**Kick-off: below-knee legs with powered vacuum suspension**

Our customer is a chain of prosthetic clinics. It fits people who have lost both legs below the knee, keeps the legs under a fixed-fee contract, and pays for every repair. It wants a right and a left leg with spring feet, and sockets held on by electrically drawn vacuum. Volume is 500 pairs a year. Aim for a works cost of US$1,500 a pair.

**Wearer and loads**
- Wearers weigh up to 150 kg.
- Each step puts 1,800 N on the heel or the toes, 210 N m on the ankle and 10 N m of twist on the shin.
- A stumble doubles the step load. It must neither break the leg nor drive it onto a hard stop.
- The structure will be tested to ISO 10328.
- Paths are stony, so the forefoot should settle on uneven ground.

**Size and fit**
- In the reference fitting, the end of the limb sits 350 mm above the floor.
- The foot may be 260 mm long and 75 mm wide. Some wearers use sandals with a 6 mm toe post.
- The pair should weigh no more than 3.7 kg.
- Sockets follow each wearer's scan.
- The clinics stock 30 mm pylon tube and socket fittings with four M6 screws on a 36 mm square. Keep to both.
- The clinician needs 6 degrees of alignment each way, fore-aft and sideways, at the foot and at the socket.

**Vacuum**
- Hold at least 40 kPa below ambient at the top setting, with lower settings and off.
- Vacuum must stay when the pump stops, and when the unit is taken off for exchange. That exchange is done by hand, without tools.
- Two hours of pump running per charge, from a 5 V USB supply.
- The vacuum unit meets IP67. The legs see rain, mud and sweat.

Processes and suppliers are open.

**Design reasoning**

**What the loads ask**

The 210 N m at the ankle is 1,800 N acting 117 mm ahead of the shin. The foot must bend under that load, while the parts above it stay stiff. A heel strike acts about 55 mm behind the shin. The 350 mm below the limb has to hold the foot, the shock travel, two alignment joints and the vacuum connection.

**Decisions**

1. **Leaf springs form the ankle.** A hinge with rubber buffers would add a bearing that sees every step and mud. Three leaves do the work instead: a forefoot spring, a coupling spring behind it, and a heel spring under that. A polymer base spring hooks over the toe and heel ends.

2. **Metal leaves, for cost.** Carbon laminate would be lighter, but it needs lay-up moulds, curing and proof of each lay-up for 1,000 of each leaf a year. The cost aim decides for metal, and mass pays for it: the 3.7 kg is missed, which stays open until the buyer answers.

3. **The forefoot spring is 42CrMo4 steel.** Toe load bends the back of the ankle with 1,800 N × 145 mm = 260 N m. The leaf there is 38.1 mm wide and about 8.4 mm thick (450 mm³), so it sees 580 MPa, or about 640 with the curve's effect. Aluminium 7075-T6 yields at 500. The steel is hardened to 50 HRC and polished. Its front is slit into two tongues, so each side of the forefoot yields by itself. The slit ends in a 4 × 10 mm eye, because hard steel would crack from a plain end.

4. **The other two leaves are 7075-T6.** A heel strike bends the coupling spring's 6.7 mm neck with 1,800 N × 21 mm = 38 N m, which gives 133 MPa; the ankle bend below it reaches about 150. Bending tempered bar round the ankle would strain it by 9.5 / (2 × 36.8) = 13%, more than its 11% elongation. That leaf is therefore milled from tempered bar, and so is the heel spring. At heel strike a rubber wedge passes about 2.9 kN from one to the other.

5. **Two bolts clamp the foot.** An M10 sits 26 mm above an M8, behind the shock housing. The toe step's 252 N m at the clamp, over 42 mm, pulls 6 kN on the upper bolt. At 45 N m that bolt clamps with about 24 kN. The forefoot spring's top end bears under the housing's flange, which keeps shear off the bolts.

6. **One rubber ring springs both stroke and twist.** It stands 20 mm high when fitted. A coil spring in that height would have 5 mm left for its closed coils after 15 mm of stroke, and twist would need a second spring. Studs key the ring at both ends. I estimate 6.5 mm of stroke at 3,600 N, and 1.8 N m a degree, so 10 N m turns it 5.6 degrees. The twist stops lie at 14; a stumble's 20 N m should turn the ring 11.1, which is still to be tested. A rubber bump stop ends the stroke.

7. **A hollow steel shaft guides the stroke.** Its 20 mm journal is stainless 420, hardened and ground. With a 13.5 mm bore, 210 N m gives 340 MPa, and 470 in the shoulder's radius. The two PTFE-lined bushes stand 57 mm apart, so each carries 3.7 kN. At a friction of 0.08 they drag about 600 N and 6 N m at full ankle load. Bushes closer together would drag more.

8. **Catalogue titanium adapters do the aligning.** Pyramid receivers, tube clamp and four-hole adapter are sold tested to ISO 10328 for 150 kg. At 500 pairs a year, our own would have to earn that proof first. The lower pyramid is milled on the steel shaft, so that one still has to. The pylon tube is cut to 56.5 mm for the reference fitting.

9. **Sockets are printed in PA12.** Every socket is different, so laminating means a cast and handwork for each. The wall falls from 4.5 mm near the foot to 2.6 mm above. No screw is tightened through the printed nylon: an aluminium anchor below and an anchor plate in the bowl meet metal to metal through the socket's floor. Tipping pulls about 210 N m / 38 mm = 5.5 kN on the rear post, whose two M5 screws are preloaded with 14 kN.

10. **The vacuum unit hangs beside the column.** In line it would need a frame round it to carry 210 N m, and it would take height from the tube. It straddles a 54 mm square pump plate on the leg's inner side. Two steel keys snap into the plate, so it pulls off by hand. A duckbill valve in the plate keeps the vacuum while it is off.

11. **A direct-driven diaphragm pump.** It has no sliding seal to wear. The stroke is 1.6 mm. A turn sweeps about 113 mm³ over 51 mm³ of dead space, so the limit is 101 × 113 / 164 = 70 kPa, less what the valves take. The rod load of 7 N on a 0.8 mm throw asks at most 5.6 mN m. The motor gives 7 at its peak, so it needs no gearing. At the top setting the controller is to stop the pump at 58 kPa and restart it at 44.

12. **Few handed parts.** Only base spring and socket differ between right and left. Anchor and anchor plate serve the left leg after a quarter turn.

**Air and wiring**

Air leaves the bowl through a filter, passes anchor plate, anchor and pump plate, and enters the pump by a nipple with an O-ring. No hose or cable crosses a joint. Inside the case, two leads run to the motor and three to the cell.

**How the pieces are made**

- Forefoot spring: bent soft, milled on both faces, drilled, hardened, polished and painted.
- Coupling and heel springs, pump plate, socket anchor, pump frame, valve plate and pump head: milled.
- Shock housing, shaft, ring cap and anchor plate: turned, then milled. The housing's long pockets have R3 floors, since bolt load passes beneath them.
- Base springs, leaf caps, pump case, cover, dial, trim and pump rod: injection-moulded. The pump case has 1° of draft outside and half that between its arms.
- Spring ring, wedge, plug, diaphragm and port cover: moulded in rubber. The fold in the ring's bore is cut afterwards.
- Heel sleeves, retainer screw, seal keeper, piston disc and eccentric: turned.
- Backing plate, retainer, latch keys, case gasket, rebound washer and front patch: laser-cut. Bump stop and foam pad: die-cut.
- Sockets: sintered in PA12, then painted airtight. Control board: FR4 with two copper layers, its parts soldered on.
- Bought: adapters, tube, bushes, crank bearing, wiper, valves, filters, motor, cell, switch, sensor, connectors, vent membrane, light pipe, O-rings, washers and screws.

**Assembly and service**

1. Press bushes and wiper into the housing. Add ring, cap and shaft, then rebound washer, retainer, its screw and the bottom plug.
2. Bond caps and wedge to the leaves, and screw the heel spring to the coupling spring.
3. Bolt leaves and housing together, then bow the base spring over the leaf ends.
4. Fit pylon and receivers.
5. Bond anchor and anchor plate into the socket and screw them together. Add pump plate and adapter, then align the leg.
6. Build the pump, close its case and snap it on.

A worn base spring unhooks. The ring comes out once the pylon is lifted off the lower pyramid and plug, retainer and shaft are removed.

**Check against the brief**

- Strength at 1,800 N, 210 N m and twice the step: missed until housing, posts and tongues are thickened, then to be tested to ISO 10328. The forefoot spring reaches about 1,280 MPa at twice the step, against a yield of 1,450. If one tongue takes a whole rated step, it bears that now and then, but not at every step. Fatigue margins are also thin in the shock housing beside the lower bolt and at the roots of the anchor plate's posts. A break would throw the wearer, so housing, posts and tongues must be thickened until they last at every step, even with one tongue taking it all. The sizes have to be worked out; they cost mass and supple toes.
- No hard stop at twice the step: along the shin to be tested, estimated at 6.5 of 15 mm. In twist to be tested: 20 N m turns the ring 20 / 1.8 = 11.1 degrees, and a ring a fifth softer than estimated 20 / (0.8 × 1.8) = 13.9. The housing's tracks therefore allow 14 degrees each way. With stops at 9 the ring would give only 1.8 × 9 = 16 N m, and 20 N m could drive the steel retainer onto them. The stops are sized for 50 N m, and the lands between the tracks are solid, to keep them strong. The ring must be tested at that twist. Bush drag makes the unit less supple at push-off. At the heel to be worked out, then tested: twice the step would swing the heel sleeves about 11 mm, and after 6.5 they press on the polymer sole. If the sole doesn't give way over the rest, the heel leaves must be stiffened.
- Uneven ground: the two tongues serve it; to be tested on wearers.
- Limb end at 350 mm: met, 350.5.
- Foot size: met, about 235 × 65 mm of the 260 × 75 allowed. Sandal post: met, the gap is 8.5 mm at its narrow end.
- Mass of 3.7 kg: missed. I estimate 4.25 kg, mainly because of the metal leaves; each forefoot spring is about 0.46 kg. The thicker sections and the larger cell will add to the 4.25 kg. Will the buyer accept this, or pay for carbon forefoot springs of at most 0.46 − 0.55 / 2 = 0.185 kg each, less what housing, posts and vacuum unit gain on a leg? Carbon springs would be thicker than the steel ones, and must first be shown to fit and to last.
- Tube, M6 square and sockets from a scan: met, with 30 mm tube, four M6 on a 36 mm square and each socket printed from its wearer's scan.
- Alignment of 6 degrees: met in one direction at a time, 7 each way. Missed with both at once: the pyramid's corner meets the receiver's bore at about 4.7 degrees in each. Receivers with a wider bore must be found, clear at 6 degrees in each and tested for 150 kg. Past 3 degrees the far M8 × 12 set screw is changed for an M8 × 16.
- Vacuum of 40 kPa, held with the pump stopped or off: to be tested. Lower settings and off: met, the dial has six places, one of them off.
- Exchange by hand: to be tested; pull-off is estimated at 30 to 50 N.
- Two hours a charge: to be tested with a new cell, missed with an aged one. 3.7 V × 0.65 Ah / 1.2 W = 2.0 h with a new cell, which leaves nothing for ageing. To last two hours when worn to 80%, the cell must start with 0.65 / 0.8 = 0.81 Ah at the estimated 1.2 W, so 1.0 Ah is needed to cover a draw a fifth higher; the case may have to grow.
- USB charging: met, by a 5 V micro-B socket. IP67, and rain, mud and sweat on the legs: to be tested.
- Cost of US$1,500 a pair: not costed; parts and labour have to be summed. Metal leaves, printed sockets, catalogue adapters and shared parts serve it.

The thicker housing, posts and tongues, the wider receivers and the larger cell are not yet in the model that follows. I won't release it before they are all in, the heel's contact and the cost are worked out, the tests listed above are passed and the buyer has answered on mass.

design.py (build123d, millimetres) builds the pieces and their assembly, and ends with product, the parts list, where each made piece names the folder of its shop programs. Its other words: bodies: what moves as one, the first standing still; cables: drawn only; show: about six seconds of the product at work; carries: the load of its use; yearly: how many are made in a year; spec: the ratings, loads, sizes and flows of such a product; tools: tool points with their payload. Part 1 of 3:

FILE: design.py
"""A right and a left below-knee prosthesis: spring foot, shock and twist unit, pylon, socket and electric vacuum pump.

A leg's own frame: x toward the toe, y toward the inner side of the right leg, z up the shin from the floor.
The pump's frame: x across, y up, z out of the dial, from the middle of the dial on the case's back.
"""
import functools
import math

from build123d import *


# Stance
STANCE_X, STANCE_Y, TOE_OUT = 84, 83, 44
SOCKET_TURN = 7  # everything above the tube is turned this far in the tube clamp

# The forefoot spring (42CrMo4, 50 HRC, polished) lasts under 1800 N on the toes, and bears twice that load, or all of it on one tongue.
# 1800 N on the heel bends the other two (7075-T6) to 150 MPa, 0.6 of their Goodman line.
BAR_T, LEAF_T, LEAF_W, LEAF_GAP = 9.525, 8.5, 38.1, 0.5
LEAF_BACK, LEAF_TOP, LEAF_CORNER = -27.5, 156.5, 6
UPRIGHT, UPRIGHT_TAPER, SWAN_NECK, SLOPE = 55.5, 5.5, 7, 15
NECK_R, ANKLE_R = 49, 32
FOREFOOT_RUN, TOE_BEND, TOE_BEND_R, TONGUE_RUN = 119, 10, 43, 17
ANKLE_THINNING, TAPER_FROM, TONGUE_T, TONGUE_TIP_T = 0.6, 3, 3.9, 2.5
COUPLING_RUN, COUPLING_T, COUPLING_SWELL, COUPLING_TAPER = 73, 6.7, 2, 2.8
HEEL_FRONT_RUN, HEEL_BEND, HEEL_BEND_R, HEEL_REAR_RUN, HEEL_CORNER = 22, 21.5, 110, 60, 8
HEEL_FRONT_T, HEEL_FLAT, HEEL_BELLY, HEEL_TAPER = 5, 14, 29, 6
SLIT_W, SLIT_ROOT, FORK_W, FORK_ROOT = 1.8, 68, 9, 103
SLIT_EYE_W, SLIT_EYE_L = 4, 10
SWELL, SWELL_R = [(-14, 0), (1, 2.2), (22, -0.8)], 60  # ahead of the slit's root, and above the straight taper; the dip keeps the toes supple
HEEL_SCREW_BACK, HEEL_SCREW_Y, HEEL_SINK_D = 11, 9.5, 14.2  # the heads lie sunk, clear of the forefoot spring
SLEEVE_D, SLEEVE_L, SLEEVE_FLANGE_D, SLEEVE_FLANGE_T = 9, 4.7, 13.5, 1.9  # at 5 N m each screw clamps with 4 kN; a rated heel strike pulls 0.75
# At 45 and 23 N m the bolts clamp with 24 and 15 kN, through unpainted metal only; a rated step pulls 6 kN on the upper one.
# The forefoot spring's top end bears under the housing's flange, so the bolts carry no shear.
BOLTS = [(143, 10, 30), (117, 8, 30)]  # height, thread, length
WINDOW_D, WINDOW_Z, WINDOW_PITCH, WINDOW_SPAN, WINDOW_ROWS, DIMPLE_DEPTH = 9, 140, 10, 25, 3, 3.4  # windows and blind dimples lighten the clamped ends
LONG_WINDOW_END, MIDDLE_WINDOW_D = 127.5, 12  # the forefoot spring has a long window on each side of the bolts, and a round one between them
BACKING_T, BACKING_W, BACKING_MARGIN = 4.76, 24, 11
CAP_T, HEEL_CAP_T, CAP_REACH, POCKET_PLAY, BASE_PRELOAD = 1.1, 1.5, 19, 0.2, 2
CAP_RIB_W, CAP_RIB_H, CAP_RIB_INSET = 4, 1.2, 0.5
WEDGE_FRONT, WEDGE_L, WEDGE_W = -4, 7, 36
WEDGE_BACK = [(26, 0), (26, 1.2), (19.5, 10, 12), (16, 30)]  # radius and height of its round, hollow back
ANKLE_RANGE, TOE_LIFT = [-5, 12], 4

BALL_X, HEEL_X = 93, -50
SOLE = [(170, 12, 17), (BALL_X, 0, 0), (11, 7, 0), (HEEL_X, 0, 0), (-72, 5, -24)]  # x, z, slope
INSTEP = [(170, 17.5, 12), (88, 4.5, 0), (10, 11, 0), (HEEL_X, 6.5, 0), (-72, 11.5, -16)]
# A rated heel strike swings the heel spring's nose and sleeves 5.7 toward the base spring, whose hollow leaves them 6.5 over its arch
HOLLOW_RUN, HOLLOW_W, HOLLOW_CORNER, HOLLOW_DEPTH = (-48, 89), 39, 12, 1.5
HEEL_RIBS, HEEL_RIB_PITCH, HEEL_RIB_L, HEEL_RIB_W = 3, 10, 20, 2.5
FOOTPRINT = [(162.5, 33), (140, 36.5), (117, 34.5), (95, 30), (70, 25), (40, 22.5), (-10, 23), (-42, 25), (-60, 23.5), (-67, 14), (-68.5, 0),
             (-67, -14), (-60, -23.5), (-42, -25), (-10, -23), (45, -22.5), (70, -24), (95, -27), (113, -28.5), (131, -27), (145, -22.5), (155, -15), (163.5, -4)]
SANDAL_GAP = [(172, 8), (141.5, 14.5), (141.5, 23), (172, 26)]
TOE_SLIT_W, BASE_EDGE = 5, 1.8
# A pocket's block tapers from its foot to its roof, at the toes with hollow flanks: (x0, x1, y0, y1, corner, height at the middle, slope)
INNER_BLOCK = (90, 141, 0.5, 29, 9, 5.5, 4), (100.5, 137.5, 1.5, 24.5, 6.5, 12.5, -1), (110.5, 134.5, 3, 22, 4, 21, -8)
OUTER_BLOCK = (90, 144, -25.5, -0.5, 10, 5.5, 4), (100.5, 138, -23, -1.5, 7, 12.5, -1), (110.5, 134, -21.5, -3, 4, 21, -8)
HEEL_BLOCK = (-66, -24, -23, 23, 10, 6, 1), (-62.5, -43, -21.5, 21.5, 9, 21, 7)
BLOCK_EDGE, TOE_MOUTH, HEEL_MOUTH = 2, 110, -54.5

# Shock and twist unit
STROKE, TWIST = 15, 14
HOUSING_D, HOUSING_BOTTOM, BOSS_W, BOSS_REAR, BOSS_BOTTOM, BOSS_RISE = 35, 78, 36, -24, 96, 14
BOSS_FACE_RUN, BOSS_POCKET_RUN, BOSS_POCKET_Y, BOSS_POCKET_W, BOSS_POCKET_DEPTH = (-7, 54), (9, 48.5), 11.8, 8.6, 9
BOSS_POCKET_R = 3  # the long pockets' floors are rounded, since the lower bolt's pull passes under them at every step
BLANK_D, FLANGE_D, FLANGE_BOTTOM, FLANGE_TOP, HOOD_CORNER = 62.6, 55.4, LEAF_TOP, 160.5, 6
RING_SEAT_D, RING_SEAT_EDGE = 54.5, 1.5
RING_BOTTOM, RING_TOP, RING_CREST_D, RING_PRELOAD = 162, 182, 63, 2.5
RING_END_D, RING_MOUTH_D, RING_BORE, RING_FOLD_D, RING_FOLD_W, RING_FOLD_ROOT = 50, 38, 35, 45, 8, 1.1
STUDS, STUD_D, STUD_H, STUD_CIRCLE, LOWER_STUD_HOLE, UPPER_STUD_HOLE = 20, 4, 2.5, 44, 4, 6.5
CAP_TOP, CAP_D, CAP_TOP_D, CAP_RIM_H, CAP_RECESS_D, PILOT_D, PILOT_AF, PILOT_H = 193, 56, 42.4, 3, 37, 31, 28.4, 2
NECK_D, NECK_TOP = 33, 172.5
BUMP_BORE, BUMP_T = 27, 4
# 210 N m bends the journal (stainless 420, 48 HRC, ground) to 340 MPa, and to 470 MPa in the shoulder's radius
JOURNAL_D, JOURNAL_PLAY, SHOULDER_R = 20, 0.04, 4
SHAFT_BORES = [(15, 152), (13.5, 195)]  # diameter, and the height at which it ends
SHAFT_ROOM, SHAFT_ROOM_R = (17, 112, 157.5), 100  # diameter, from, to: the bore widens as the moment falls, in an arc that leaves no notch
# The bushes stand 57 apart: greased PTFE drags 600 N and 6 N m under 210 N m
BUSH_D, BUSH_L, WAIST_D, WIPER_D, WIPER_H = 23, 10, 22, 26, 3
ROOM_D, ROOM_END_D, ROOM_RUN = 31, 21, (114.5, 157.5)  # the grease room between the bushes, ahead of the bolts
REBOUND_Z, REBOUND_T, WELL_D, WELL_PLAY = 102.5, 1.5, 25, 0.25
RETAINER_T, LOBES, LOBE_D, NOTCH_WIDTH, NOTCH_DEPTH = 3.42, 4, 5.8, 6, 3.2
KEEP_D, KEEP_PITCH, KEEP_L, KEEP_RELIEF_D, KEEP_RELIEF_W, KEEP_HEAD_D, KEEP_HEAD_H, KEEP_KEY = 16, 1, 10, 14.4, 2, 22, 2, 10
PLUG_D, PLUG_H, PLUG_FLOOR, PLUG_GROOVE_D, PLUG_GROOVE_Z, PLUG_GROOVE_W = 31.2, 3, 2, 32.6, 1, 1.6
PATCH_Z, PATCH_H, PATCH_ARC, PATCH_T, PATCH_CORNER = 116.5, 39, 92, 0.5, 2.5

# Standard prosthetic pyramid and receiver, measured from the dome's centre
DOME_R, DOME_FLAT, PYRAMID_TOP, PYRAMID_W, PYRAMID_D, PYRAMID_LEAN = 25, 22.7, 33, 16.4, 18.6, 14
PYRAMID_ROOT_R, PYRAMID_BORE, PYRAMID_BORE_DEPTH, ALIGN = 2.4, 6.4, 2.5, 7
SET_SCREW_Z, SET_SCREW_L, BACK_OUT = 28.5, 12, 4.2
RECEIVER_D, RECEIVER_BORE, SEAT_D, RIM_D = 37.5, 26, 31, 32.4
SCALLOP_AF, SCALLOP_R, SCALLOP_Z = 33, 24, 29.5
RECEIVER_WAIST, RECEIVER_SHOULDER, RECEIVER_H = 26, 32.5, 38
LOWER_DOME, UPPER_DOME = 179, 311.5
TUBE_D, TUBE_BORE, SPIGOT_L, SPIGOT_BORE = 30, 26, 26, 22  # standard 30 mm pylon tube
CLAMP_D, CLAMP_END, CLAMP_SLIT, CLAMP_SLIT_L = 32.6, 66.5, 2.5, 22
BAND_D, BAND_BORE, BAND_H, BAND_LUG_X, BAND_LUG_W, BAND_SCREW_X = 36.6, CLAMP_D + 0.02, 16, -28.5, 16, -23.5
PINCH_D = 5

# Socket face: four M6 on the standard 36 mm square
BOLT_SQUARE, ADAPTER_W, ADAPTER_T, ADAPTER_CORNER, ADAPTER_FACE, ADAPTER_DOME_D = 36, 53, 4, 9.5, 15, 35.2
ADAPTER_HOLLOW_D, ADAPTER_HOLLOW_TOP = 29, 19
PLATE_W, PLATE_H, PLATE_CORNER = 54, 21, 10
PLATE_Z = UPPER_DOME - ADAPTER_FACE + ADAPTER_T
SOCKET_Z = PLATE_Z + PLATE_H
SEAL_CIRCLE, DUCT_SEAL_CIRCLE, SEAL_GROOVE_W, SEAL_GROOVE_DEPTH, DUCT_D = 17.5, 6.5, 2.2, 1.15, 2
PLATE_WALL, PLATE_DECK, COLUMN_D, RIB_W, POCKET_R = 2, 2, 10.4, 6.5, 3.6
ANCHOR_W, ANCHOR_H, ANCHOR_CORNER, ANCHOR_EDGE = 46, 11, 5, 1.5
ANCHOR_PROUD = 0.6  # of the socket's rim, so that the pump plate lands on metal only; the gap shows as a seam
# The socket's floor lies bedded in epoxy between anchor and anchor plate, whose posts stand on the anchor, so no screw is tightened through nylon.
# 210 N m tips it about the anchor's front edge and pulls 5.5 kN on the rear post; at 6.5 N m its two screws are preloaded with 14 kN.
POST_H, POST_W, POST_OFFSET, POST_ROOT_R, POST_PLAY, POST_HOLE_R = 11, 10, 16.5, 3, 0.8, 2.2
POST_SCREW_D, POST_SCREW_L, POST_SCREW_PITCH, POST_SCREW_WELL_D, POST_SCREW_SEAT, ANCHOR_POCKET_DEPTH = 5, 16, 10.5, 9.5, 5.5, 9
DISC_D, DISC_T, DISC_SHIFT, DISC_GROOVE_D, DISC_GROOVE_W = 50, 7, 9, 47.4, 2.6  # it lies behind and inside the pylon's line, under the bowl
FILTER_D, FILTER_H, FILTER_BACK_D = 8, 2, 3.5
BOWL_Z = ANCHOR_H + POST_H + DISC_T
GLUE_GAP = 0.25

# Socket; printed from the wearer's scan
# 1800 N and 210 N m pull 11 MPa in the rear flare and 9 in the wall; sintered PA12 lasts at 15 and breaks at 45
SOCKET_WALL, FOOT_WALLS = 2.6, {49: 4.5, 64: 3.7, 82: 3.2, 103: 2.9}  # by height: the wall thickens toward the foot, where the moment gathers
BRIM_R, BOWL_R, BEAD_R = 1, 1.5, 1.5
SOCKET_ROWS = [  # height, centre x and y, half length, half width, fullness
    (ANCHOR_PROUD, -0.5, 0.5, 29.5, 29, 4.1), (5, -3, 1.5, 33, 30.5, 3.7), (10, -6, 3.5, 35, 32, 3.1), (15, -9, 6, 37.5, 33.5, 2.7), (21, -11.5, 10, 40, 35.5, 2.5),
    (28, -13, 14, 43.5, 39, 2.4), (37, -13.5, 17, 46.5, 41.5, 2.3), (49, -14, 18, 48.5, 44, 2.3), (64, -14, 16.5, 50.5, 46.5, 2.3), (82, -14, 14, 52.5, 49, 2.3),
    (103, -14, 11, 54.5, 51.5, 2.3), (127, -13, 10, 56.5, 53.5, 2.3), (153, -12, 11.5, 59.5, 54.5, 2.3), (180, -13, 13, 63, 54, 2.3), (208, -13, 15, 65, 52.5, 2.3), (236, -13, 16, 64, 50, 2.3)]
BOWL_ROWS = [(BOWL_Z, -8.5, 9.5, 27.5, 27.5, 2.1), (32.5, -9.5, 13.5, 33, 32.5, 2.2), (39, -12, 17, 38.5, 37, 2.3)]
BRIM = [205, 205, 207, 211, 217, 223, 227, 228, 224, 214, 198, 187, 182, 181, 181, 183, 187, 194, 210, 229, 234, 228, 216, 208]  # height at every 15 deg from the front

# Pump case
PUMP_Y, DIAL_Z = PLATE_W / 2, 289.5
CASE_TOP, CASE_SHOULDER, CASE_FLANK, CASE_HIP, CASE_BOTTOM = 27.5, (31.8, 23.5), (30.2, -20), (22, -59.5), -66.5
CASE_CORNERS = 5, 11
WALL, DRAFT, SEAM, GASKET_T, GASKET_GAP, INSIDE_R = 2.2, 1, 17.3, 1.5, 1.15, 0.7
ARM_GAP, ARM_TIP = PLATE_W + 0.4, -45.5
ARM_SIDE = [(-44, -3), (-15, -5.2), (-2, -7), (4, -12), (10, -24), (15.5, ARM_TIP + 2)]  # y, z of the arm's lower edge
KEY_Y, KEY_Z, KEY_L, KEY_T, KEY_SLOT_L = 17, -25, 17, 3.04, 21
KEY_TAB, KEY_BITE, KEY_DRAW, KEY_PLAY, KEY_LEAD, KEY_LEAD_ANGLE = 1.6, 0.9, 0.2, 0.35, 0.6, 35
KEYSEAT_D, KEYSEAT_W, KEYSEAT_DEPTH = 10, 4, 1.3  # the key finds it half a millimetre high or low
THUMB = [(20, -12.5), (14, 1), (-1, 6), (6, -8)]  # y, z of the hollow on each arm
THUMB_STEPS = [(0, 0.3), (1.5, 0.6)]  # inset and depth of its two contours
COVER_DRAFT, FACE_Z, FACE_Y, CROWN_ACROSS, CROWN_ALONG = 15, 32.2, -10, 80, 380
RECESS_Z, CEILING_Z, LIP_T, LIP_H = 29.6, 27.8, 1.1, 2.5
DIAL_D, DIAL_WELL_D, DIAL_T, DIAL_GAP, GRIP_W, GRIP_H, HUB_D, HUB_L = 27.6, 29.6, 2.3, 0.3, 3.6, 3.2, 6, 4.4
DIAL_STEP, MARKS, MARK_CIRCLE, MARK_D, MARK_GROWTH, MARK_DEPTH, LAMP_D = 30, (-1, 1, 2, 3, 4), 37, 1.4, 0.4, 0.4, 5
DIAL_SET = -1, 1  # the places at which the two dials stand; one cover serves both legs, so its marks are not mirrored
TRIM = [(17.3, -14.5), (12.3, -37), (7, -41), (0, -42)]
TRIM_NOTCH = [(16.2, -14.5), (11.3, -20), (8, -26.5), (0, -30)]
TRIM_EYE, TRIM_EYE_W = [(13.1, -21.5), (12.6, -24)], 1.8
TRIM_PROUD, PORT_Y, PORT_TOP, PORT_W, PORT_H = 0.4, -22.3, -17, 11.2, 8.8  # the port takes a USB plug's 10.6 x 8.5 body
PORT_GRIP, PORT_BARB, PORT_SKIRT = 0.25, 0.4, 1.4
PILLARS = [(22.2, 14), (-22.2, 14), (13.5, -53), (-13.5, -53)]
PILLAR_D, PILLAR_WELL_D, PILLAR_FLOOR, COVER_BOSS_D, SEAL_WASHER_T = 7.2, 4.8, 3.3, 5, 0.5
VENT_AT, MEMBRANE_D, MEMBRANE_T, BREATH_Y = (-14, 15), 6, 0.3, 9
NIPPLE_D, NIPPLE_L, AIRWAY_D, SPOUT_D, SPOUT_L, SPOUT_BORE = 4, 5, 1.6, 3, 2.8, 1.2

# Pump mechanism, measured from the crank's centre, z toward the head and y toward the case's back
# A turn sweeps 113 mm3 net over 51 mm3 of dead space: 0.5 litre a minute at 4500 rpm, and 65 kPa of vacuum behind the valves
# Vacuum and diaphragm load the rod with 7 N: 4.5 mN m at the peak and 1 on average, on a motor whose ball bearings take 10 N
CRANK_X, CRANK_Y, THROW = 3.3, -7, 0.8
BLOCK_W, BLOCK_L, FRAME_L, FRAME_UNDER, FRAME_TOP, PLATE_TOP, HEAD_TOP, AIRWAY_Z = 16, 21, 35, 8.5, 14, 19.4, 27, 23.5
CRANK_Z = WALL + BLOCK_W / 2
MOTOR_FACE, MOTOR_WALL, MOTOR_D, MOTOR_L, MOTOR_PILOT, MOTOR_SCREWS, SHAFT_D, SHAFT_L, SHAFT_FLAT = -7.5, 1.6, 15, 22, 7.6, 11, 2, 5, 0.7
TAG_OFFSET, TAG_PITCH, ECCENTRIC_D, ECCENTRIC_L, GRUB_D, GRUB_L = 5, 4, 5.8, 3.8, 1.6, 2.5
BEARING_BORE, BEARING_RACE, BEARING_D, BEARING_W = 3, 4.3, 7, 3
CHAMBER_D, CHAMBER_MOUTH_D, CHAMBER_H, DIAPHRAGM_D, DIAPHRAGM_T, DIAPHRAGM_SEAT = 11.6, 11.2, 1.7, 14.4, 1, 0.8
PISTON_D, PISTON_T, ROD_L, ROD_EYE_D, ROD_BOSS_D, ROD_BOSS_L, ROD_THREAD_DEPTH = 8, 1.5, 13.35, 10, 4.4, 7.5, 5.4
PISTON_DISC_T, PISTON_SPIGOT_D, PISTON_SPIGOT_L, PISTON_SCREW_D, PISTON_SCREW_L = 0.65, 4.6, 0.65, 2, 6
WEB_T, DIAPHRAGM_HUB_T, VALVE_SEAT_D, OUTLET_D = 0.6, 0.85, 4.6, 1.2
VALVE_X, VALVE_FLANGE_D, VALVE_FLANGE_T, VALVE_D, VALVE_L, VALVE_POCKET_D = CRANK_X, 4.4, 0.7, 2.7, 3.7, 3
BLOCK_CORNER, HEAD_SCREWS, MOUNT_X, MOUNT_Z = 1.5, (15.8, 9), 14.5, 11
INLET_X, OUTLET_X, AIRWAY_Y = CRANK_X - VALVE_X, CRANK_X + VALVE_X, CRANK_Y + AIRWAY_Z

# Electrics, in the pump's frame
BOARD_Z, BOARD_T, BOARD_INSET, NOTCH_W, NOTCH_Y = 20.3, 1.2, 4.2, 19, -51
CELL_D, CELL_L, CELL_X, CELL_Y, CELL_PLAY = 15, 46.5, 1.2, -26, 0.3
SADDLE_X, CELL_STOP_X, CELL_RIB_W = 14, 27.8, 1.4
CELL_Z = WALL + CELL_D / 2 + 0.1
PAD_T, PAD_W, PAD_L, PAD_MOTOR_L, PAD_CORNER = 4.5, 14, 44, 32, 2
SENSOR_W, SENSOR_H, SENSOR_PORT_L, SENSOR_TAP_D, SENSOR_FILTER_T = 7, 3.5, 3.5, 1, 1  # the XGZP6859D; its nozzle is 3 across, like the case's spouts
SWITCH_W, SWITCH_H, SPINDLE_D, SPINDLE_FLAT = 10, 3.4, 3.2, 1
MOTOR_PLUG_X, CELL_PLUG_X, PLUG_Y, PLUG_PITCH, WIRE_D, LEAD_BEND = -6, 5.5, -41, 2, 1, 4

CLEARANCE = {1.6: 1.8, 2: 2.2, 2.5: 2.9, 4: 4.5, 5: 5.5, 6: 6.6, 8: 8.5, 10: 10.5}
SINK_D = {2: 4.6, 6: 13.6}  # these take ISO 10642 heads
PITCH = {1.6: 0.35, 2: 0.4, 2.5: 0.45, 4: 0.7, 5: 0.8, 6: 1, 8: 1.25, 10: 1.5, KEEP_D: KEEP_PITCH}
ON_FLOOR = (Align.CENTER, Align.CENTER, Align.MIN)
HANGING = (Align.CENTER, Align.CENTER, Align.MAX)


def outline(points, plane=Plane.XZ):
    """A closed sketch; a point's third number is the radius of the arc that leads to it, positive clockwise."""
    with BuildSketch(plane) as sketch:
        with BuildLine():
            for a, b in zip(points, points[1:] + points[:1]):
                if len(b) > 2:
                    RadiusArc(a[:2], b[:2], b[2])
                else:
                    Line(a[:2], b[:2])
        make_face()
    return sketch.sketch


def tan(degrees):
    return math.tan(math.radians(degrees))


def polar(length, degrees):
    return length * math.cos(math.radians(degrees)), length * math.sin(math.radians(degrees))


# ---------------------------------------------------------------- foot

def strip_path(start, heading, moves):
    """A line along a leaf, in the side plane: a move is a straight length, or (angle, radius)."""
    with BuildLine() as path:
        here, way = Vector(start), Vector(polar(1, heading))
        for move in moves:
            if isinstance(move, tuple):
                turn = math.copysign(1, move[0])
                centre = here + way.rotate(Axis.Z, 90 * turn) * move[1]
                end = centre + (here - centre).rotate(Axis.Z, move[0])
                RadiusArc(here, end, -turn * move[1])
                way = way.rotate(Axis.Z, move[0])
            else:
                end = here + way * move
                Line(here, end)
            here = end
    return Plane.XZ * path.wire()


def beside(strip, left):
    """The start, heading and moves of a strip that runs this far to the left of another."""
    start, heading, moves = strip
    return (tuple(Vector(start) + Vector(polar(left, heading + 90)))[:2], heading,
            [(move[0], move[1] - math.copysign(1, move[0]) * left) if isinstance(move, tuple) else move for move in moves])


def ankle_strip(ahead, *run, swell=0.0, taper=0.0, gap=0.0):
    """A strip that comes down the upright this far ahead of the forefoot spring's back, falls back by the gap in the neck, and runs round the ankle."""
    moves = [UPRIGHT - gap / tan(SLOPE), (-SLOPE, NECK_R), SWAN_NECK + swell + gap / polar(1, SLOPE)[1], (90 + taper, ANKLE_R), *run]
    return beside(((LEAF_BACK + gap, LEAF_TOP), -90, moves), ahead - gap)


def end_plane(strip):
    """The end of a strip: x along it, z square to its upper side."""
    path = strip_path(*strip)
    way = path % 1
    return Plane(path @ 1, x_dir=way, z_dir=Vector(-way.Z, 0, way.X) * math.copysign(1, way.X))


FOREFOOT_BACK = ankle_strip(0, FOREFOOT_RUN, (TOE_BEND, TOE_BEND_R), TONGUE_RUN)
FOREFOOT_FRONT = ankle_strip(LEAF_T, TAPER_FROM, swell=ANKLE_THINNING)
FOREFOOT = beside(FOREFOOT_BACK, LEAF_T / 2)
COUPLING = ankle_strip(-BAR_T / 2, COUPLING_RUN)
COUPLING_FRONT = ankle_strip(0, COUPLING_RUN, gap=LEAF_GAP)  # the two leaves touch only where they are clamped, so they neither rub nor creak
COUPLING_BACK = ankle_strip(-LEAF_GAP - COUPLING_T, COUPLING_RUN, swell=COUPLING_SWELL, taper=COUPLING_TAPER)
HEEL_JOINT = end_plane(COUPLING_BACK)  # where the heel spring lies against it
HEEL_TOP = (HEEL_JOINT.origin.X, HEEL_JOINT.origin.Z), 180 - SLOPE + COUPLING_TAPER, [HEEL_FRONT_RUN, (HEEL_BEND, HEEL_BEND_R), HEEL_REAR_RUN]
HEEL = beside(HEEL_TOP, BAR_T / 2)
HEEL_UNDER = beside((*HEEL_TOP[:2], [HEEL_FLAT, (HEEL_BEND, HEEL_BEND_R), HEEL_BELLY, (-HEEL_TAPER, HEEL_BEND_R), HEEL_REAR_RUN - HEEL_BELLY]), HEEL_FRONT_T)
TOE_END, HEEL_END = end_plane(FOREFOOT), end_plane(HEEL_TOP)
BOSS_FACE = Plane(Pos(LEAF_BACK + LEAF_T, 0, LEAF_TOP - UPRIGHT) * Rot(0, -90 - UPRIGHT_TAPER, 0))  # where the forefoot spring lies against the housing
INSTEP_START = end_plane(FOREFOOT_FRONT).origin
TONGUE_TOP = TONGUE_T - LEAF_T / 2
TONGUE_ROOT = TOE_END.from_local_coords((-CAP_REACH, 0, TONGUE_TOP))
TONGUE_W = (LEAF_W - FORK_W) / 2
TONGUE_Y = (LEAF_W + FORK_W) / 4
ANKLE = end_plane(ankle_strip(LEAF_T / 2, taper=-45)).origin  # half way round the bend
TAPER = Plane(INSTEP_START, x_dir=TONGUE_ROOT - INSTEP_START, z_dir=(TONGUE_ROOT - INSTEP_START).cross(Vector(0, 1, 0)))
INSTEP_LINE = [TAPER.from_local_coords((-3, 0, 0)), TONGUE_ROOT, TOE_END.from_local_coords((0, 0, TONGUE_TIP_T - LEAF_T / 2))]
HEEL_SCREWS = [HEEL_JOINT.location * Pos(-HEEL_SCREW_BACK, side * HEEL_SCREW_Y, 0) for side in (1, -1)]
HEEL_SINK = COUPLING_T + COUPLING_SWELL - (COUPLING_RUN - HEEL_SCREW_BACK) * tan(COUPLING_TAPER)  # the coupling spring's thickness at the screws
BACKING_FACE = LEAF_BACK - LEAF_GAP - COUPLING_T
BETWEEN_BOLTS = (BOLTS[0][0] + BOLTS[1][0]) / 2
WINDOWS = [(place.position.X, WINDOW_Z + place.position.Y) for place in GridLocations(WINDOW_SPAN, WINDOW_PITCH, 2, WINDOW_ROWS)]


def along_taper(x):
    return (x - INSTEP_START.X) / TAPER.x_dir.X


def instep_path():
    """The forefoot spring's upper face in the side plane, from the ankle over the swell to the tongues' tips."""
    start, root, tip = [(point.X, point.Z) for point in INSTEP_LINE]
    swell = [TAPER.from_local_coords((along_taper(SLIT_ROOT) + ahead, 0, above)) for ahead, above in SWELL]
    with BuildLine() as path:
        FilletPolyline(start, *[(point.X, point.Z) for point in swell], root, radius=SWELL_R)
        Line(root, tip)
    return path.wire()


def strip_stock(strip):
    path = strip_path(*strip)
    with BuildPart() as bar:
        with BuildSketch(Plane(path @ 0, x_dir=(0, 1, 0), z_dir=path % 0)):
            Rectangle(LEAF_W, BAR_T)
        sweep(path=path)
    return bar.part


def leaf_waste(side, way, depth=BAR_T):
    """What is milled off a leaf, to the left (1) or right (-1) of its finished side."""
    (x, z), heading, (first, *moves, last) = beside(side, way * depth / 2)
    back_x, back_z = polar(2, heading)
    path = strip_path((x - back_x, z - back_z), heading, [first + 2, *moves, last + 2])
    with BuildPart() as waste:
        with BuildSketch(Plane(path @ 0, x_dir=(0, 1, 0), z_dir=path % 0)):
            Rectangle(LEAF_W + 2, depth)
        sweep(path=path)
    return waste.part


def upright_leaf(strip):
    """A strip with its top corners rounded and the two bolt holes."""
    with BuildPart() as leaf:
        add(strip_stock(strip))
        fillet(leaf.edges().filter_by(Axis.X).group_by(Axis.Z)[-1], LEAF_CORNER)
        with BuildSketch(Plane.YZ.offset(LEAF_BACK)):
            for height, thread, _ in BOLTS:
                with Locations((0, height)):
                    Circle(CLEARANCE[thread] / 2)
        extrude(amount=2 * LEAF_T, both=True, mode=Mode.SUBTRACT)
    return leaf.part


def forefoot_windows():
    top = max(z for _, z in WINDOWS)
    with BuildSketch() as windows:
        with Locations((0, (top + LONG_WINDOW_END) / 2)), GridLocations(WINDOW_SPAN, 0, 2, 1):
            SlotCenterToCenter(top - LONG_WINDOW_END, WINDOW_D, rotation=90)
        with Locations((0, BETWEEN_BOLTS)):
            Circle(MIDDLE_WINDOW_D / 2)
    return windows.sketch


def make_forefoot_spring():
    with BuildPart() as leaf:
        add(upright_leaf(FOREFOOT))
        add([leaf_waste(FOREFOOT_BACK, -1), leaf_waste(FOREFOOT_FRONT, 1)], mode=Mode.SUBTRACT)
        with Locations(BOSS_FACE):
            Box(2 * UPRIGHT, 2 * LEAF_W, LEAF_T, align=(Align.MIN, Align.CENTER, Align.MAX), mode=Mode.SUBTRACT)
        start, root, tip = INSTEP_LINE
        with BuildSketch(Plane.XZ):
            with BuildLine():
                add(instep_path())
                Polyline([(p.X, p.Z) for p in (tip, 2 * tip - root, tip + Vector(0, 0, BAR_T), start + TAPER.z_dir * BAR_T, start)])
            make_face()
        extrude(amount=LEAF_W, both=True, mode=Mode.SUBTRACT)
        with BuildSketch(Plane.YZ.offset(LEAF_BACK)):
            add(forefoot_windows())
        extrude(amount=LEAF_T, mode=Mode.SUBTRACT)
        eye = along_taper(SLIT_ROOT) + SLIT_EYE_L / 2
        with BuildSketch(TAPER.offset(LEAF_T)):
            SlotCenterPoint((eye, 0), (eye + (SLIT_EYE_L - SLIT_EYE_W) / 2, 0), SLIT_EYE_W)
            SlotCenterPoint((along_taper(FORK_ROOT), 0), (eye, 0), SLIT_W)
            SlotCenterPoint((along_taper(TOE_END.origin.X), 0), (along_taper(FORK_ROOT) + FORK_W / 2, 0), FORK_W)
        extrude(amount=-3 * LEAF_T, mode=Mode.SUBTRACT)
    return leaf.part


def make_coupling_spring():
    with BuildPart() as leaf:
        add(upright_leaf(COUPLING))
        add([leaf_waste(COUPLING_BACK, -1), leaf_waste(COUPLING_FRONT, 1)], mode=Mode.SUBTRACT)
        with BuildSketch(Plane.YZ.offset(LEAF_BACK)):
            with Locations(*WINDOWS):
                Circle(WINDOW_D / 2)
        extrude(amount=-DIMPLE_DEPTH, mode=Mode.SUBTRACT)
        with Locations(*[place * Pos(0, 0, HEEL_SINK) for place in HEEL_SCREWS]):
            CounterSinkHole(CLEARANCE[6] / 2, HEEL_SINK_D / 2, LEAF_T + 1, 90)
    return leaf.part


def make_heel_spring():
    with BuildPart() as leaf:
        add(strip_stock(HEEL))
        fillet(leaf.edges().filter_by(Axis(HEEL_END.origin, HEEL_END.z_dir)).group_by(Axis.X)[0], HEEL_CORNER)
        add(leaf_waste(HEEL_UNDER, 1), mode=Mode.SUBTRACT)
        with Locations(*HEEL_SCREWS):
            Hole(SLEEVE_D / 2, 3 * LEAF_T)
    return leaf.part


SLEEVE = [(3, 0), (3, SLEEVE_L), (SLEEVE_D / 2 - 0.4, SLEEVE_L), (SLEEVE_D / 2 + 0.02, SLEEVE_L - 0.8), (SLEEVE_D / 2 + 0.02, 0), (SLEEVE_FLANGE_D / 2, 0),
          (SLEEVE_FLANGE_D / 2, -1), (SLEEVE_FLANGE_D / 2 - 2, -SLEEVE_FLANGE_T), (3, -SLEEVE_FLANGE_T)]


def make_heel_sleeve():  # tapped M6, pressed into the heel spring
    with BuildPart() as sleeve:
        revolve(outline(SLEEVE), Axis.Z)
    return sleeve.part


def make_backing_plate():
    (upper, *_), (lower, *_) = BOLTS
    with BuildPart() as plate:
        with BuildSketch():
            RectangleRounded(BACKING_W, upper - lower + 2 * BACKING_MARGIN, 4)
            for height, thread, _ in BOLTS:
                with Locations((0, height - (upper + lower) / 2)):
                    Circle(CLEARANCE[thread] / 2, mode=Mode.SUBTRACT)
        extrude(amount=BACKING_T)
    return plate.part


def make_toe_cap():  # fills the pocket over the tongue and wraps its tip; its chamfer leads it in
    with BuildPart() as cap:
        section = [(-CAP_REACH, 0), (0, TONGUE_TIP_T - TONGUE_T), (0, -TONGUE_T), (CAP_T, -TONGUE_T), (CAP_T, 0), (0, CAP_T), (-CAP_REACH, CAP_T)]
        extrude(outline(section), amount=TONGUE_W / 2, both=True)
    return cap.part


def heel_end_outline(length, grow=0.0):
    """The heel spring's rounded end, seen from above."""
    half, corner = LEAF_W / 2 + grow, HEEL_CORNER + grow
    return [(-length, -half), (-HEEL_CORNER, -half), (grow, corner - half, -corner), (grow, half - corner), (-HEEL_CORNER, half, -corner), (-length, half)]


def make_heel_cap():
    with BuildPart() as cap:
        extrude(outline(heel_end_outline(CAP_REACH), Plane.XY), amount=HEEL_CAP_T, dir=(0, 0, 1))
        with BuildSketch(Plane.XY.offset(HEEL_CAP_T)):
            with Locations((CAP_RIB_W / 2 + CAP_RIB_INSET - CAP_REACH, 0)):
                Rectangle(CAP_RIB_W, LEAF_W - 2 * CAP_RIB_INSET)
        extrude(amount=CAP_RIB_H, taper=30)
    return cap.part


WEDGE = HEEL_END.shift_origin(HEEL_END.from_local_coords(((WEDGE_FRONT - HEEL_END.origin.X) / HEEL_END.x_dir.X, 0, 0)))  # the front edge of its foot; x runs to the heel


def make_heel_wedge():  # 95 Shore A, bonded to both leaves: it takes 2.9 kN of a rated heel strike, so that they neither close nor rub behind the screws
    with BuildPart() as wedge:
        back = Plane(WEDGE.location * Pos(WEDGE_L, 0, 0) * Rot(90, 0, 0))
        revolve(outline([(0, 0), *WEDGE_BACK, (0, WEDGE_BACK[-1][1])], back), Axis(back.origin, WEDGE.z_dir))
        with Locations(WEDGE):
            Box(2 * WEDGE_W, WEDGE_W, WEDGE_W, align=(Align.MIN, Align.CENTER, Align.MIN), mode=Mode.INTERSECT)
        add(leaf_waste(COUPLING_BACK, 1, ANKLE_R), mode=Mode.SUBTRACT)
    return wedge.part


BASE_PULL = TOE_END.z_dir  # the mould opens square to the toe pockets


def base_side(upper, lower):
    """The side view between two curves of (x, z, slope)."""
    with BuildSketch(Plane.XZ) as side:
        with BuildLine():
            for curve in upper, lower:
                points = [Vector(x, z) for x, z, _ in curve]
                Spline(points, tangents=[Vector(polar(-1, slope)) for *_, slope in curve])
            for end in 0, -1:
                Line(upper[end][:2], lower[end][:2])
        make_face()
    return side.sketch


def toe_pockets():
    """Room for the two capped tongues, running out toward the heel."""
    with BuildPart() as pockets:
        with Locations(*[TOE_END.location * Pos(CAP_T - BASE_PRELOAD, side * TONGUE_Y, -LEAF_T / 2) for side in (1, -1)]):
            Box(50, TONGUE_W + 2 * POCKET_PLAY, TONGUE_T + CAP_T, align=(Align.MAX, Align.CENTER, Align.MIN))
    return pockets.part


def heel_pocket():
    """Room for the capped heel spring, running out toward the toe."""
    with BuildPart() as pocket:
        floor = Plane(HEEL_END.location * Pos(-POCKET_PLAY, 0, -LEAF_T))
        extrude(outline(heel_end_outline(40, POCKET_PLAY), floor), amount=LEAF_T + HEEL_CAP_T, dir=HEEL_END.z_dir)
        add(leaf_waste(HEEL_UNDER, 1), mode=Mode.SUBTRACT)
    return pocket.part


def pocket_block(foot, *higher):
    with BuildPart() as block:
        for x0, x1, y0, y1, corner, z, slope in foot, *higher:
            with BuildSketch(Plane(Pos((x0 + x1) / 2, (y0 + y1) / 2, z) * Rot(0, -slope, 0))):
                RectangleRounded(x1 - x0, y1 - y0, corner)
        loft()
        fillet(block.faces().sort_by(Axis.Z)[-1].edges(), BLOCK_EDGE)
        with BuildSketch():  # the leaves run in between the side rails
            with Locations(((TOE_MOUTH + HEEL_MOUTH) / 2, 0)):
                RectangleRounded(TOE_MOUTH - HEEL_MOUTH, LEAF_W + 4 * POCKET_PLAY, 1 if foot[0] > 0 else HEEL_CORNER)
        extrude(amount=30, dir=BASE_PULL, mode=Mode.SUBTRACT)
    return block.part


def footprint():
    with BuildSketch() as plan:
        with BuildLine():
            Spline(FOOTPRINT)
            Line(FOOTPRINT[-1], FOOTPRINT[0])
        make_face()
        Polygon(SANDAL_GAP, align=None, mode=Mode.SUBTRACT)
        fillet(plan.vertices(), 3)
    return plan.sketch


def base_hollow():
    rear, front = HOLLOW_RUN
    with BuildPart() as hollow:
        with BuildSketch():
            with Locations(((rear + front) / 2, 0)):
                RectangleRounded(front - rear, HOLLOW_W, HOLLOW_CORNER)
            with Locations((rear, 0)), GridLocations(0, HEEL_RIB_PITCH, 1, HEEL_RIBS):
                SlotOverall(2 * HEEL_RIB_L, HEEL_RIB_W, mode=Mode.SUBTRACT)
        extrude(amount=25, dir=BASE_PULL)
        layer = [[(x, z + side * HOLLOW_DEPTH, slope) for x, z, slope in INSTEP] for side in (1, -1)]
        extrude(base_side(*layer), amount=50, both=True, mode=Mode.INTERSECT)
    return hollow.part


@functools.cache
def make_base_spring_right():  # hard polyurethane; it is sprung over the leaves' ends and held by their preload
    with BuildPart() as base:
        extrude(footprint(), amount=25, dir=BASE_PULL, both=True)
        extrude(base_side(INSTEP, SOLE), amount=50, both=True, mode=Mode.INTERSECT)
        fillet([edge for face in base.faces().sort_by(SortBy.AREA)[-2:] for edge in face.edges()], BASE_EDGE)
        for block in INNER_BLOCK, OUTER_BLOCK, HEEL_BLOCK:
            add(pocket_block(*block))
        add([toe_pockets(), heel_pocket(), base_hollow()], mode=Mode.SUBTRACT)
        with BuildSketch():
            SlotCenterPoint((FORK_ROOT, 0), (SLIT_ROOT + SLIT_W / 2, 0), SLIT_W)
            SlotCenterPoint((150, 0), (FORK_ROOT + TOE_SLIT_W / 2, 0), TOE_SLIT_W)
        extrude(amount=30, dir=BASE_PULL, both=True, mode=Mode.SUBTRACT)
    return base.part


def make_base_spring_left():
    with BuildPart() as base:
        add(make_base_spring_right())
        mirror(about=Plane.XZ, mode=Mode.REPLACE)
    return base.part


# ---------------------------------------------------------------- shock and twist unit

UPPER_BUSH_Z = NECK_TOP - WIPER_H - BUSH_L
HOUSING_FOOT = [(HOUSING_D / 2 - 0.6, HOUSING_BOTTOM), (HOUSING_D / 2, HOUSING_BOTTOM + 0.6), (HOUSING_D / 2, BOSS_BOTTOM), (BLANK_D / 2, BOSS_BOTTOM + BOSS_RISE)]
HOUSING_HEAD = [(BLANK_D / 2, FLANGE_TOP), (RING_SEAT_D / 2, FLANGE_TOP), (RING_SEAT_D / 2 - RING_SEAT_EDGE, RING_BOTTOM, -RING_SEAT_EDGE),
                (NECK_D / 2 + 1, RING_BOTTOM), (NECK_D / 2, RING_BOTTOM + 1, 1), (NECK_D / 2, NECK_TOP - 0.3), (NECK_D / 2 - 0.3, NECK_TOP)]
HOUSING_UPPER_BORE = [(WIPER_D / 2 + 0.4, NECK_TOP), (WIPER_D / 2, NECK_TOP - 0.4), (WIPER_D / 2, NECK_TOP - WIPER_H), (BUSH_D / 2 + 0.4, NECK_TOP - WIPER_H),
                      (BUSH_D / 2, NECK_TOP - WIPER_H - 0.4), (BUSH_D / 2, UPPER_BUSH_Z), (WAIST_D / 2, UPPER_BUSH_Z)]
HOUSING_LOWER_BORE = [(WAIST_D / 2, REBOUND_Z + BUSH_L), (BUSH_D / 2, REBOUND_Z + BUSH_L), (BUSH_D / 2, REBOUND_Z + 0.3), (BUSH_D / 2 + 0.3, REBOUND_Z), (WELL_D / 2, REBOUND_Z),
                      (WELL_D / 2, HOUSING_BOTTOM + PLUG_H), (PLUG_D / 2, HOUSING_BOTTOM + PLUG_H), (PLUG_D / 2, HOUSING_BOTTOM + 0.4), (PLUG_D / 2 + 0.4, HOUSING_BOTTOM)]
HOUSING_BODY = [(BOSS_REAR, -BOSS_W / 2), (0, -HOUSING_D / 2), (0, HOUSING_D / 2, -HOUSING_D / 2), (BOSS_REAR, BOSS_W / 2)]
TRACK_TOP = REBOUND_Z - REBOUND_T / 2


def twist_track():
    """The slot in which one of the retainer's lobes rises, falls and swings; its ends stop the twist."""
    with BuildSketch() as track:
        SlotArc(CenterArc((0, 0), WELL_D / 2, -TWIST, 2 * TWIST, mode=Mode.PRIVATE), LOBE_D)
    return track.sketch


def flange_outline():
    """Round in front, and drawn out behind into a hood over the forefoot spring's top end."""
    corner = Vector(LEAF_BACK + HOOD_CORNER, LEAF_W / 2 - HOOD_CORNER)
    turn = math.degrees(math.atan2(corner.Y, corner.X) - math.acos((FLANGE_D / 2 - HOOD_CORNER) / corner.length))
    (x0, y0), (x1, y1, _) = polar(FLANGE_D / 2, turn), corner + Vector(polar(HOOD_CORNER, turn))
    return outline([(x0, -y0), (FLANGE_D / 2, 0, -FLANGE_D / 2), (x0, y0, -FLANGE_D / 2), (x1, y1), (LEAF_BACK, corner.Y, -HOOD_CORNER),
                    (LEAF_BACK, -corner.Y), (x1, -y1, -HOOD_CORNER)], Plane.XY)

def make_shock_housing():
    low, high = BOSS_POCKET_RUN
    with BuildPart() as housing:
        revolve(outline(HOUSING_FOOT + HOUSING_HEAD + HOUSING_UPPER_BORE + HOUSING_LOWER_BORE), Axis.Z)
        for kept, top in (outline(HOUSING_BODY, Plane.XY), FLANGE_BOTTOM), (flange_outline(), FLANGE_TOP):
            with BuildSketch(Plane.XY.offset(BOSS_BOTTOM)):
                Circle(BLANK_D)
                add(kept, mode=Mode.SUBTRACT)
            extrude(amount=top - BOSS_BOTTOM, mode=Mode.SUBTRACT)
        with Locations(BOSS_FACE.location * Pos(BOSS_FACE_RUN[0], 0, 0)):
            Box(BOSS_FACE_RUN[1] - BOSS_FACE_RUN[0], 2 * BOSS_W, LEAF_T, align=(Align.MIN, Align.CENTER, Align.MIN), mode=Mode.SUBTRACT)
        with BuildSketch(BOSS_FACE):
            with Locations(((low + high) / 2, 0)), GridLocations(0, 2 * BOSS_POCKET_Y, 1, 2):
                SlotCenterToCenter(high - low, BOSS_POCKET_W)
            with Locations(((low + high) / 2, 0)):
                Circle(BOSS_POCKET_W / 2)
        extrude(amount=-BOSS_POCKET_DEPTH, mode=Mode.SUBTRACT)
        floors = housing.faces().filter_by(BOSS_FACE).sort_by(Axis.Y)
        fillet(floors[0].edges() + floors[-1].edges(), BOSS_POCKET_R)
        with Locations((0, 0, HOUSING_BOTTOM + PLUG_GROOVE_Z)):
            Cylinder(PLUG_GROOVE_D / 2, PLUG_GROOVE_W, align=ON_FLOOR, mode=Mode.SUBTRACT)
        with BuildSketch(Plane.XY.offset(ROOM_RUN[0])):
            Circle(ROOM_D / 2)
            Rectangle(ROOM_D, ROOM_D, align=(Align.MAX, Align.CENTER), mode=Mode.SUBTRACT)
            with GridLocations(0, ROOM_D - ROOM_END_D, 1, 2):
                Circle(ROOM_END_D / 2)
        extrude(amount=ROOM_RUN[1] - ROOM_RUN[0], mode=Mode.SUBTRACT)
        track = twist_track()
        with BuildSketch(Plane.XY.offset(HOUSING_BOTTOM)):
            with PolarLocations(0, LOBES):
                add(track)
        extrude(amount=TRACK_TOP - HOUSING_BOTTOM, mode=Mode.SUBTRACT)
        with Locations((0, 0, RING_BOTTOM)), PolarLocations(STUD_CIRCLE / 2, STUDS):
            Hole(STUD_D / 2, LOWER_STUD_HOLE)
        with BuildSketch(Plane.YZ):
            for height, thread, _ in BOLTS:
                with Locations((0, height)):
                    Circle(thread / 2)
        extrude(amount=-FLANGE_D, mode=Mode.SUBTRACT)
    return housing.part


def dome_height(radius):
    return math.sqrt(DOME_R ** 2 - radius ** 2)


def dome_profile(foot):
    """From the pyramid's top down over the dome, as far as the height foot."""
    return [(PYRAMID_D / 2 - 0.6, PYRAMID_TOP), (PYRAMID_D / 2, PYRAMID_TOP - 0.6), (PYRAMID_D / 2, DOME_FLAT), (dome_height(DOME_FLAT), DOME_FLAT), (dome_height(foot), foot, DOME_R)]


def pyramid_half_width(height):
    return PYRAMID_W / 2 - (PYRAMID_TOP - height) * tan(PYRAMID_LEAN)


ROOT_RUN = PYRAMID_ROOT_R / tan(45 - PYRAMID_LEAN / 2)
ROOT_TOP = DOME_FLAT + polar(ROOT_RUN, PYRAMID_LEAN)[0]
PYRAMID_FACE = [(PYRAMID_W / 2, PYRAMID_TOP), (pyramid_half_width(ROOT_TOP), ROOT_TOP), (pyramid_half_width(DOME_FLAT) + ROOT_RUN, DOME_FLAT, -PYRAMID_ROOT_R), (PYRAMID_D, DOME_FLAT)]


def pyramid_waste():
    """What is milled from a round post to leave the four undercut faces and their root radius."""
    with BuildPart() as waste:
        for turn in range(0, 360, 90):
            extrude(outline([*PYRAMID_FACE, (PYRAMID_D, PYRAMID_TOP)], Plane.XZ.rotated((0, 0, turn))), amount=PYRAMID_D, both=True)
    return waste.part


RETAINER_Z = REBOUND_Z - REBOUND_T - RETAINER_T
HEAD_UNDER, SHAFT_END = CAP_TOP - LOWER_DOME, RETAINER_Z + RETAINER_T - NOTCH_DEPTH - LOWER_DOME
JOURNAL_R, PILOT_UNDER, SHAFT_THREAD_DEPTH = (JOURNAL_D - JOURNAL_PLAY) / 2, HEAD_UNDER - PILOT_H, KEEP_L + 2
SHAFT_HEAD = [(dome_height(HEAD_UNDER + 1), HEAD_UNDER), (PILOT_D / 2 - 0.02, HEAD_UNDER), (PILOT_D / 2 - 0.02, PILOT_UNDER + 0.3), (PILOT_D / 2 - 0.3, PILOT_UNDER)]


def shaft_journal(stock=0.0):
    """From the shoulder down to the end, with stock for grinding."""
    return [(JOURNAL_R + stock + SHOULDER_R, PILOT_UNDER), (JOURNAL_R + stock, PILOT_UNDER - SHOULDER_R, -SHOULDER_R), (JOURNAL_R + stock, SHAFT_END + 3 * (0.4 + stock)), (JOURNAL_R - 0.4, SHAFT_END)]


def shaft_room():
    """The wall of the bore's wide part, from its foot up to where its arc runs into the narrow bore."""
    (room, bottom, top), (bore, _) = SHAFT_ROOM, SHAFT_BORES[-1]
    run = math.sqrt(SHAFT_ROOM_R ** 2 - (SHAFT_ROOM_R - (room - bore) / 2) ** 2)
    return [(room / 2, bottom - LOWER_DOME), (room / 2, top - run - LOWER_DOME), (bore / 2, top - LOWER_DOME, -SHAFT_ROOM_R)]


def make_pyramid_shaft():
    with BuildPart() as shaft:
        revolve(outline([(0, PYRAMID_TOP), *dome_profile(HEAD_UNDER + 1), *SHAFT_HEAD, *shaft_journal(), (0, SHAFT_END)]), Axis.Z)
        add(pyramid_waste(), mode=Mode.SUBTRACT)
        with Locations((0, 0, PYRAMID_TOP)):
            Hole(PYRAMID_BORE / 2, PYRAMID_BORE_DEPTH)
        with Locations((0, 0, SHAFT_END)):
            for bore, top in SHAFT_BORES:
                Cylinder(bore / 2, top - LOWER_DOME - SHAFT_END, align=ON_FLOOR, mode=Mode.SUBTRACT)
            Cylinder(KEEP_D / 2, SHAFT_THREAD_DEPTH, align=ON_FLOOR, mode=Mode.SUBTRACT)
            with PolarLocations(0, LOBES // 2, angular_range=180):  # notches for the retainer
                Box(2 * JOURNAL_D, NOTCH_WIDTH, NOTCH_DEPTH, align=ON_FLOOR, mode=Mode.SUBTRACT)
        wall = shaft_room()
        revolve(outline([(0, wall[0][1]), *wall, (0, wall[-1][1])]), Axis.Z, mode=Mode.SUBTRACT)
        with Locations((0, 0, HEAD_UNDER)), PolarLocations(PILOT_AF / 2, 4):  # the flats that drive the cap
            Box(5, PILOT_D, PILOT_H, align=(Align.MIN, Align.CENTER, Align.MAX), mode=Mode.SUBTRACT)
    return shaft.part


CAP_H = CAP_TOP - RING_TOP
CAP_OUTSIDE = [(CAP_TOP_D / 2, 0), (CAP_D / 2, CAP_RIM_H - CAP_H), (CAP_D / 2, RING_SEAT_EDGE - CAP_H), (CAP_D / 2 - RING_SEAT_EDGE, -CAP_H, RING_SEAT_EDGE)]
CAP_INSIDE = [(CAP_RECESS_D / 2 + 0.4, -CAP_H), (CAP_RECESS_D / 2, 0.4 - CAP_H), (CAP_RECESS_D / 2, -PILOT_H)]


def cap_bore():
    with BuildSketch() as bore:
        Circle(PILOT_D / 2)
        Rectangle(PILOT_AF + 0.06, PILOT_AF + 0.06, mode=Mode.INTERSECT)
    return bore.sketch


def make_ring_cap():  # the ring bears on its broad, flat underside, as it does on the housing's seat
    with BuildPart() as cap:
        revolve(outline([(0, 0), *CAP_OUTSIDE, *CAP_INSIDE, (0, -PILOT_H)]), Axis.Z)
        extrude(cap_bore(), amount=-PILOT_H, mode=Mode.SUBTRACT)
        with Locations((0, 0, -CAP_H)), PolarLocations(STUD_CIRCLE / 2, STUDS):
            Hole(STUD_D / 2, UPPER_STUD_HOLE)
    return cap.part


# 80 Shore A, drawn at its free height about its crest. The fold in its bore closes under load, so it stiffens:
# 770 N of preload, 4 mm of stroke under 1800 N, 6.5 under 3600 and 12 under 6000. Tolerance and set take 2.2 of its 2.5 mm of preload at worst.
# It gives 1.8 N m a degree, so a stumble's 20 N m stays off the stops, even with a ring a fifth softer.
def make_spring_ring():
    end, crest = (RING_TOP - RING_BOTTOM + RING_PRELOAD) / 2, RING_CREST_D / 2
    outside = [(RING_END_D / 2, -end), (crest - 3.2, -5.4), (crest - 2.3, -4.9), (crest - 0.3, -0.9), (crest - 0.3, 0.9, -1.6), (RING_END_D / 2, end)]
    bore = [(RING_MOUTH_D / 2, end), (RING_BORE / 2, RING_FOLD_W / 2), (RING_FOLD_D / 2, RING_FOLD_ROOT / 2)]
    with BuildPart() as ring:
        revolve(outline(outside + bore + [(r, -z) for r, z in bore[::-1]]), Axis.Z)
        with Locations((0, 0, end), (0, 0, -end)), PolarLocations(STUD_CIRCLE / 2, STUDS):
            Cylinder(STUD_D / 2, 2 * STUD_H)
    return ring.part


def make_bump_stop():  # 90 Shore A, bonded in the cap: the housing's neck runs into it at the end of the stroke, so metal never meets metal
    with BuildPart() as stop:
        with BuildSketch():
            Circle(CAP_RECESS_D / 2 - WELL_PLAY)
            Circle(BUMP_BORE / 2, mode=Mode.SUBTRACT)
        extrude(amount=BUMP_T)
    return stop.part


def make_retainer():  # its tabs lie in the shaft's notches; the flanks of its lobes fit the ends of the housing's tracks, and bear 50 N m
    with BuildPart() as retainer:
        with BuildSketch() as plate:
            with PolarLocations(WELL_D / 2, LOBES):
                Circle(LOBE_D / 2)
            Circle((WELL_D + LOBE_D) / 2 - WELL_PLAY, mode=Mode.INTERSECT)
            Circle(WELL_D / 2 - WELL_PLAY)
            Circle(JOURNAL_D / 2 + 0.1, mode=Mode.SUBTRACT)
            with PolarLocations((JOURNAL_D + KEEP_D) / 4, LOBES):
                Rectangle(JOURNAL_D - KEEP_D, NOTCH_WIDTH - 0.15)
            Circle(KEEP_D / 2 + 0.2, mode=Mode.SUBTRACT)
        extrude(amount=RETAINER_T)
    return retainer.part


KEEP = [(KEEP_D / 2 - 0.7, -KEEP_L), (KEEP_D / 2, 0.7 - KEEP_L), (KEEP_D / 2, 0), (KEEP_HEAD_D / 2, 0), (KEEP_HEAD_D / 2, KEEP_HEAD_H - 0.4), (KEEP_HEAD_D / 2 - 0.4, KEEP_HEAD_H)]


def make_retainer_screw():  # M16 x 1; its hexagon runs through, so that the hollow shaft takes up the air of the stroke
    with BuildPart() as keep:
        revolve(outline([(0, -KEEP_L), *KEEP, (0, KEEP_HEAD_H)]), Axis.Z)
        with BuildSketch():  # the thread's relief
            Circle(KEEP_D / 2)
            Circle(KEEP_RELIEF_D / 2, mode=Mode.SUBTRACT)
        extrude(amount=-KEEP_RELIEF_W, mode=Mode.SUBTRACT)
        with BuildSketch():
            RegularPolygon(KEEP_KEY / 2, 6, major_radius=False)
        extrude(amount=KEEP_L, both=True, mode=Mode.SUBTRACT)
    return keep.part


def make_rebound_washer():
    with BuildPart() as washer:
        with BuildSketch():
            Circle(WELL_D / 2 - WELL_PLAY)
            Circle(JOURNAL_D / 2 + 0.1, mode=Mode.SUBTRACT)
        extrude(amount=REBOUND_T)
    return washer.part


PLUG_BEAD = PLUG_GROOVE_Z + PLUG_GROOVE_W / 2
PLUG = [(0, 0), (PLUG_D / 2 + 0.25, 0), (PLUG_D / 2 + 0.25, PLUG_GROOVE_Z + 0.1), (PLUG_GROOVE_D / 2 - 0.1, PLUG_GROOVE_Z + 0.1), (PLUG_GROOVE_D / 2 - 0.1, PLUG_BEAD),
        (PLUG_D / 2 - 0.4, PLUG_H), (WELL_D / 2 + 0.5, PLUG_H), (WELL_D / 2 - 0.5, PLUG_FLOOR), (0, PLUG_FLOOR)]


def make_bottom_plug():  # its bead snaps into the housing; with the wiper it keeps the grease in and the water out
    with BuildPart() as plug:
        revolve(outline(PLUG), Axis.Z)
    return plug.part


def make_front_patch():
    with BuildPart() as patch:
        with BuildSketch(Plane.XZ.rotated((0, 0, -PATCH_ARC / 2))):
            with Locations(((HOUSING_D + PATCH_T) / 2, 0)):
                Rectangle(PATCH_T, PATCH_H)
        revolve(axis=Axis.Z, revolution_arc=PATCH_ARC)
        fillet(patch.edges().filter_by(lambda edge: edge.length < 2 * PATCH_T), PATCH_CORNER)
    return patch.part


# ---------------------------------------------------------------- pylon: bought modular adapters

RIM_Z = dome_height(SEAT_D / 2)
SEAT_EDGE = RECEIVER_BORE / 2 + 0.4
RECEIVER_SEAT = [(RECEIVER_BORE / 2, dome_height(SEAT_EDGE) + 0.6), (SEAT_EDGE, dome_height(SEAT_EDGE)), (SEAT_D / 2, RIM_Z, DOME_R)]
RECEIVER_HEAD = [(RIM_D / 2, RIM_Z), (RECEIVER_D / 2, RECEIVER_WAIST), (RECEIVER_D / 2, RECEIVER_SHOULDER)]
SPIGOT_R, SPIGOT_END = TUBE_BORE / 2 - 0.04, RECEIVER_H + SPIGOT_L
LOWER_STEM = [(TUBE_D / 2 + 0.1, RECEIVER_H, 7), (SPIGOT_R, RECEIVER_H), (SPIGOT_R, SPIGOT_END - 1), (SPIGOT_R - 0.5, SPIGOT_END)]
LOWER_BORE = [(SPIGOT_BORE / 2, SPIGOT_END), (SPIGOT_BORE / 2, RECEIVER_H - 1.5), (RECEIVER_BORE / 2, RECEIVER_H - 3.5)]
UPPER_STEM = [(CLAMP_D / 2, RECEIVER_SHOULDER + 4, 5), (CLAMP_D / 2, CLAMP_END - 0.3), (CLAMP_D / 2 - 0.3, CLAMP_END)]
UPPER_BORE = [(TUBE_D / 2 + 0.4, CLAMP_END), (TUBE_D / 2, CLAMP_END - 0.8), (TUBE_D / 2, RECEIVER_H), (RECEIVER_BORE / 2, RECEIVER_H)]
SET_SCREW_TIPS = [Rot(0, 0, 90 * k) * Pos(pyramid_half_width(SET_SCREW_Z), 0, SET_SCREW_Z) * Rot(0, 90 + PYRAMID_LEAN, 0) for k in range(4)]
TUBE_L = UPPER_DOME - LOWER_DOME - 2 * RECEIVER_H
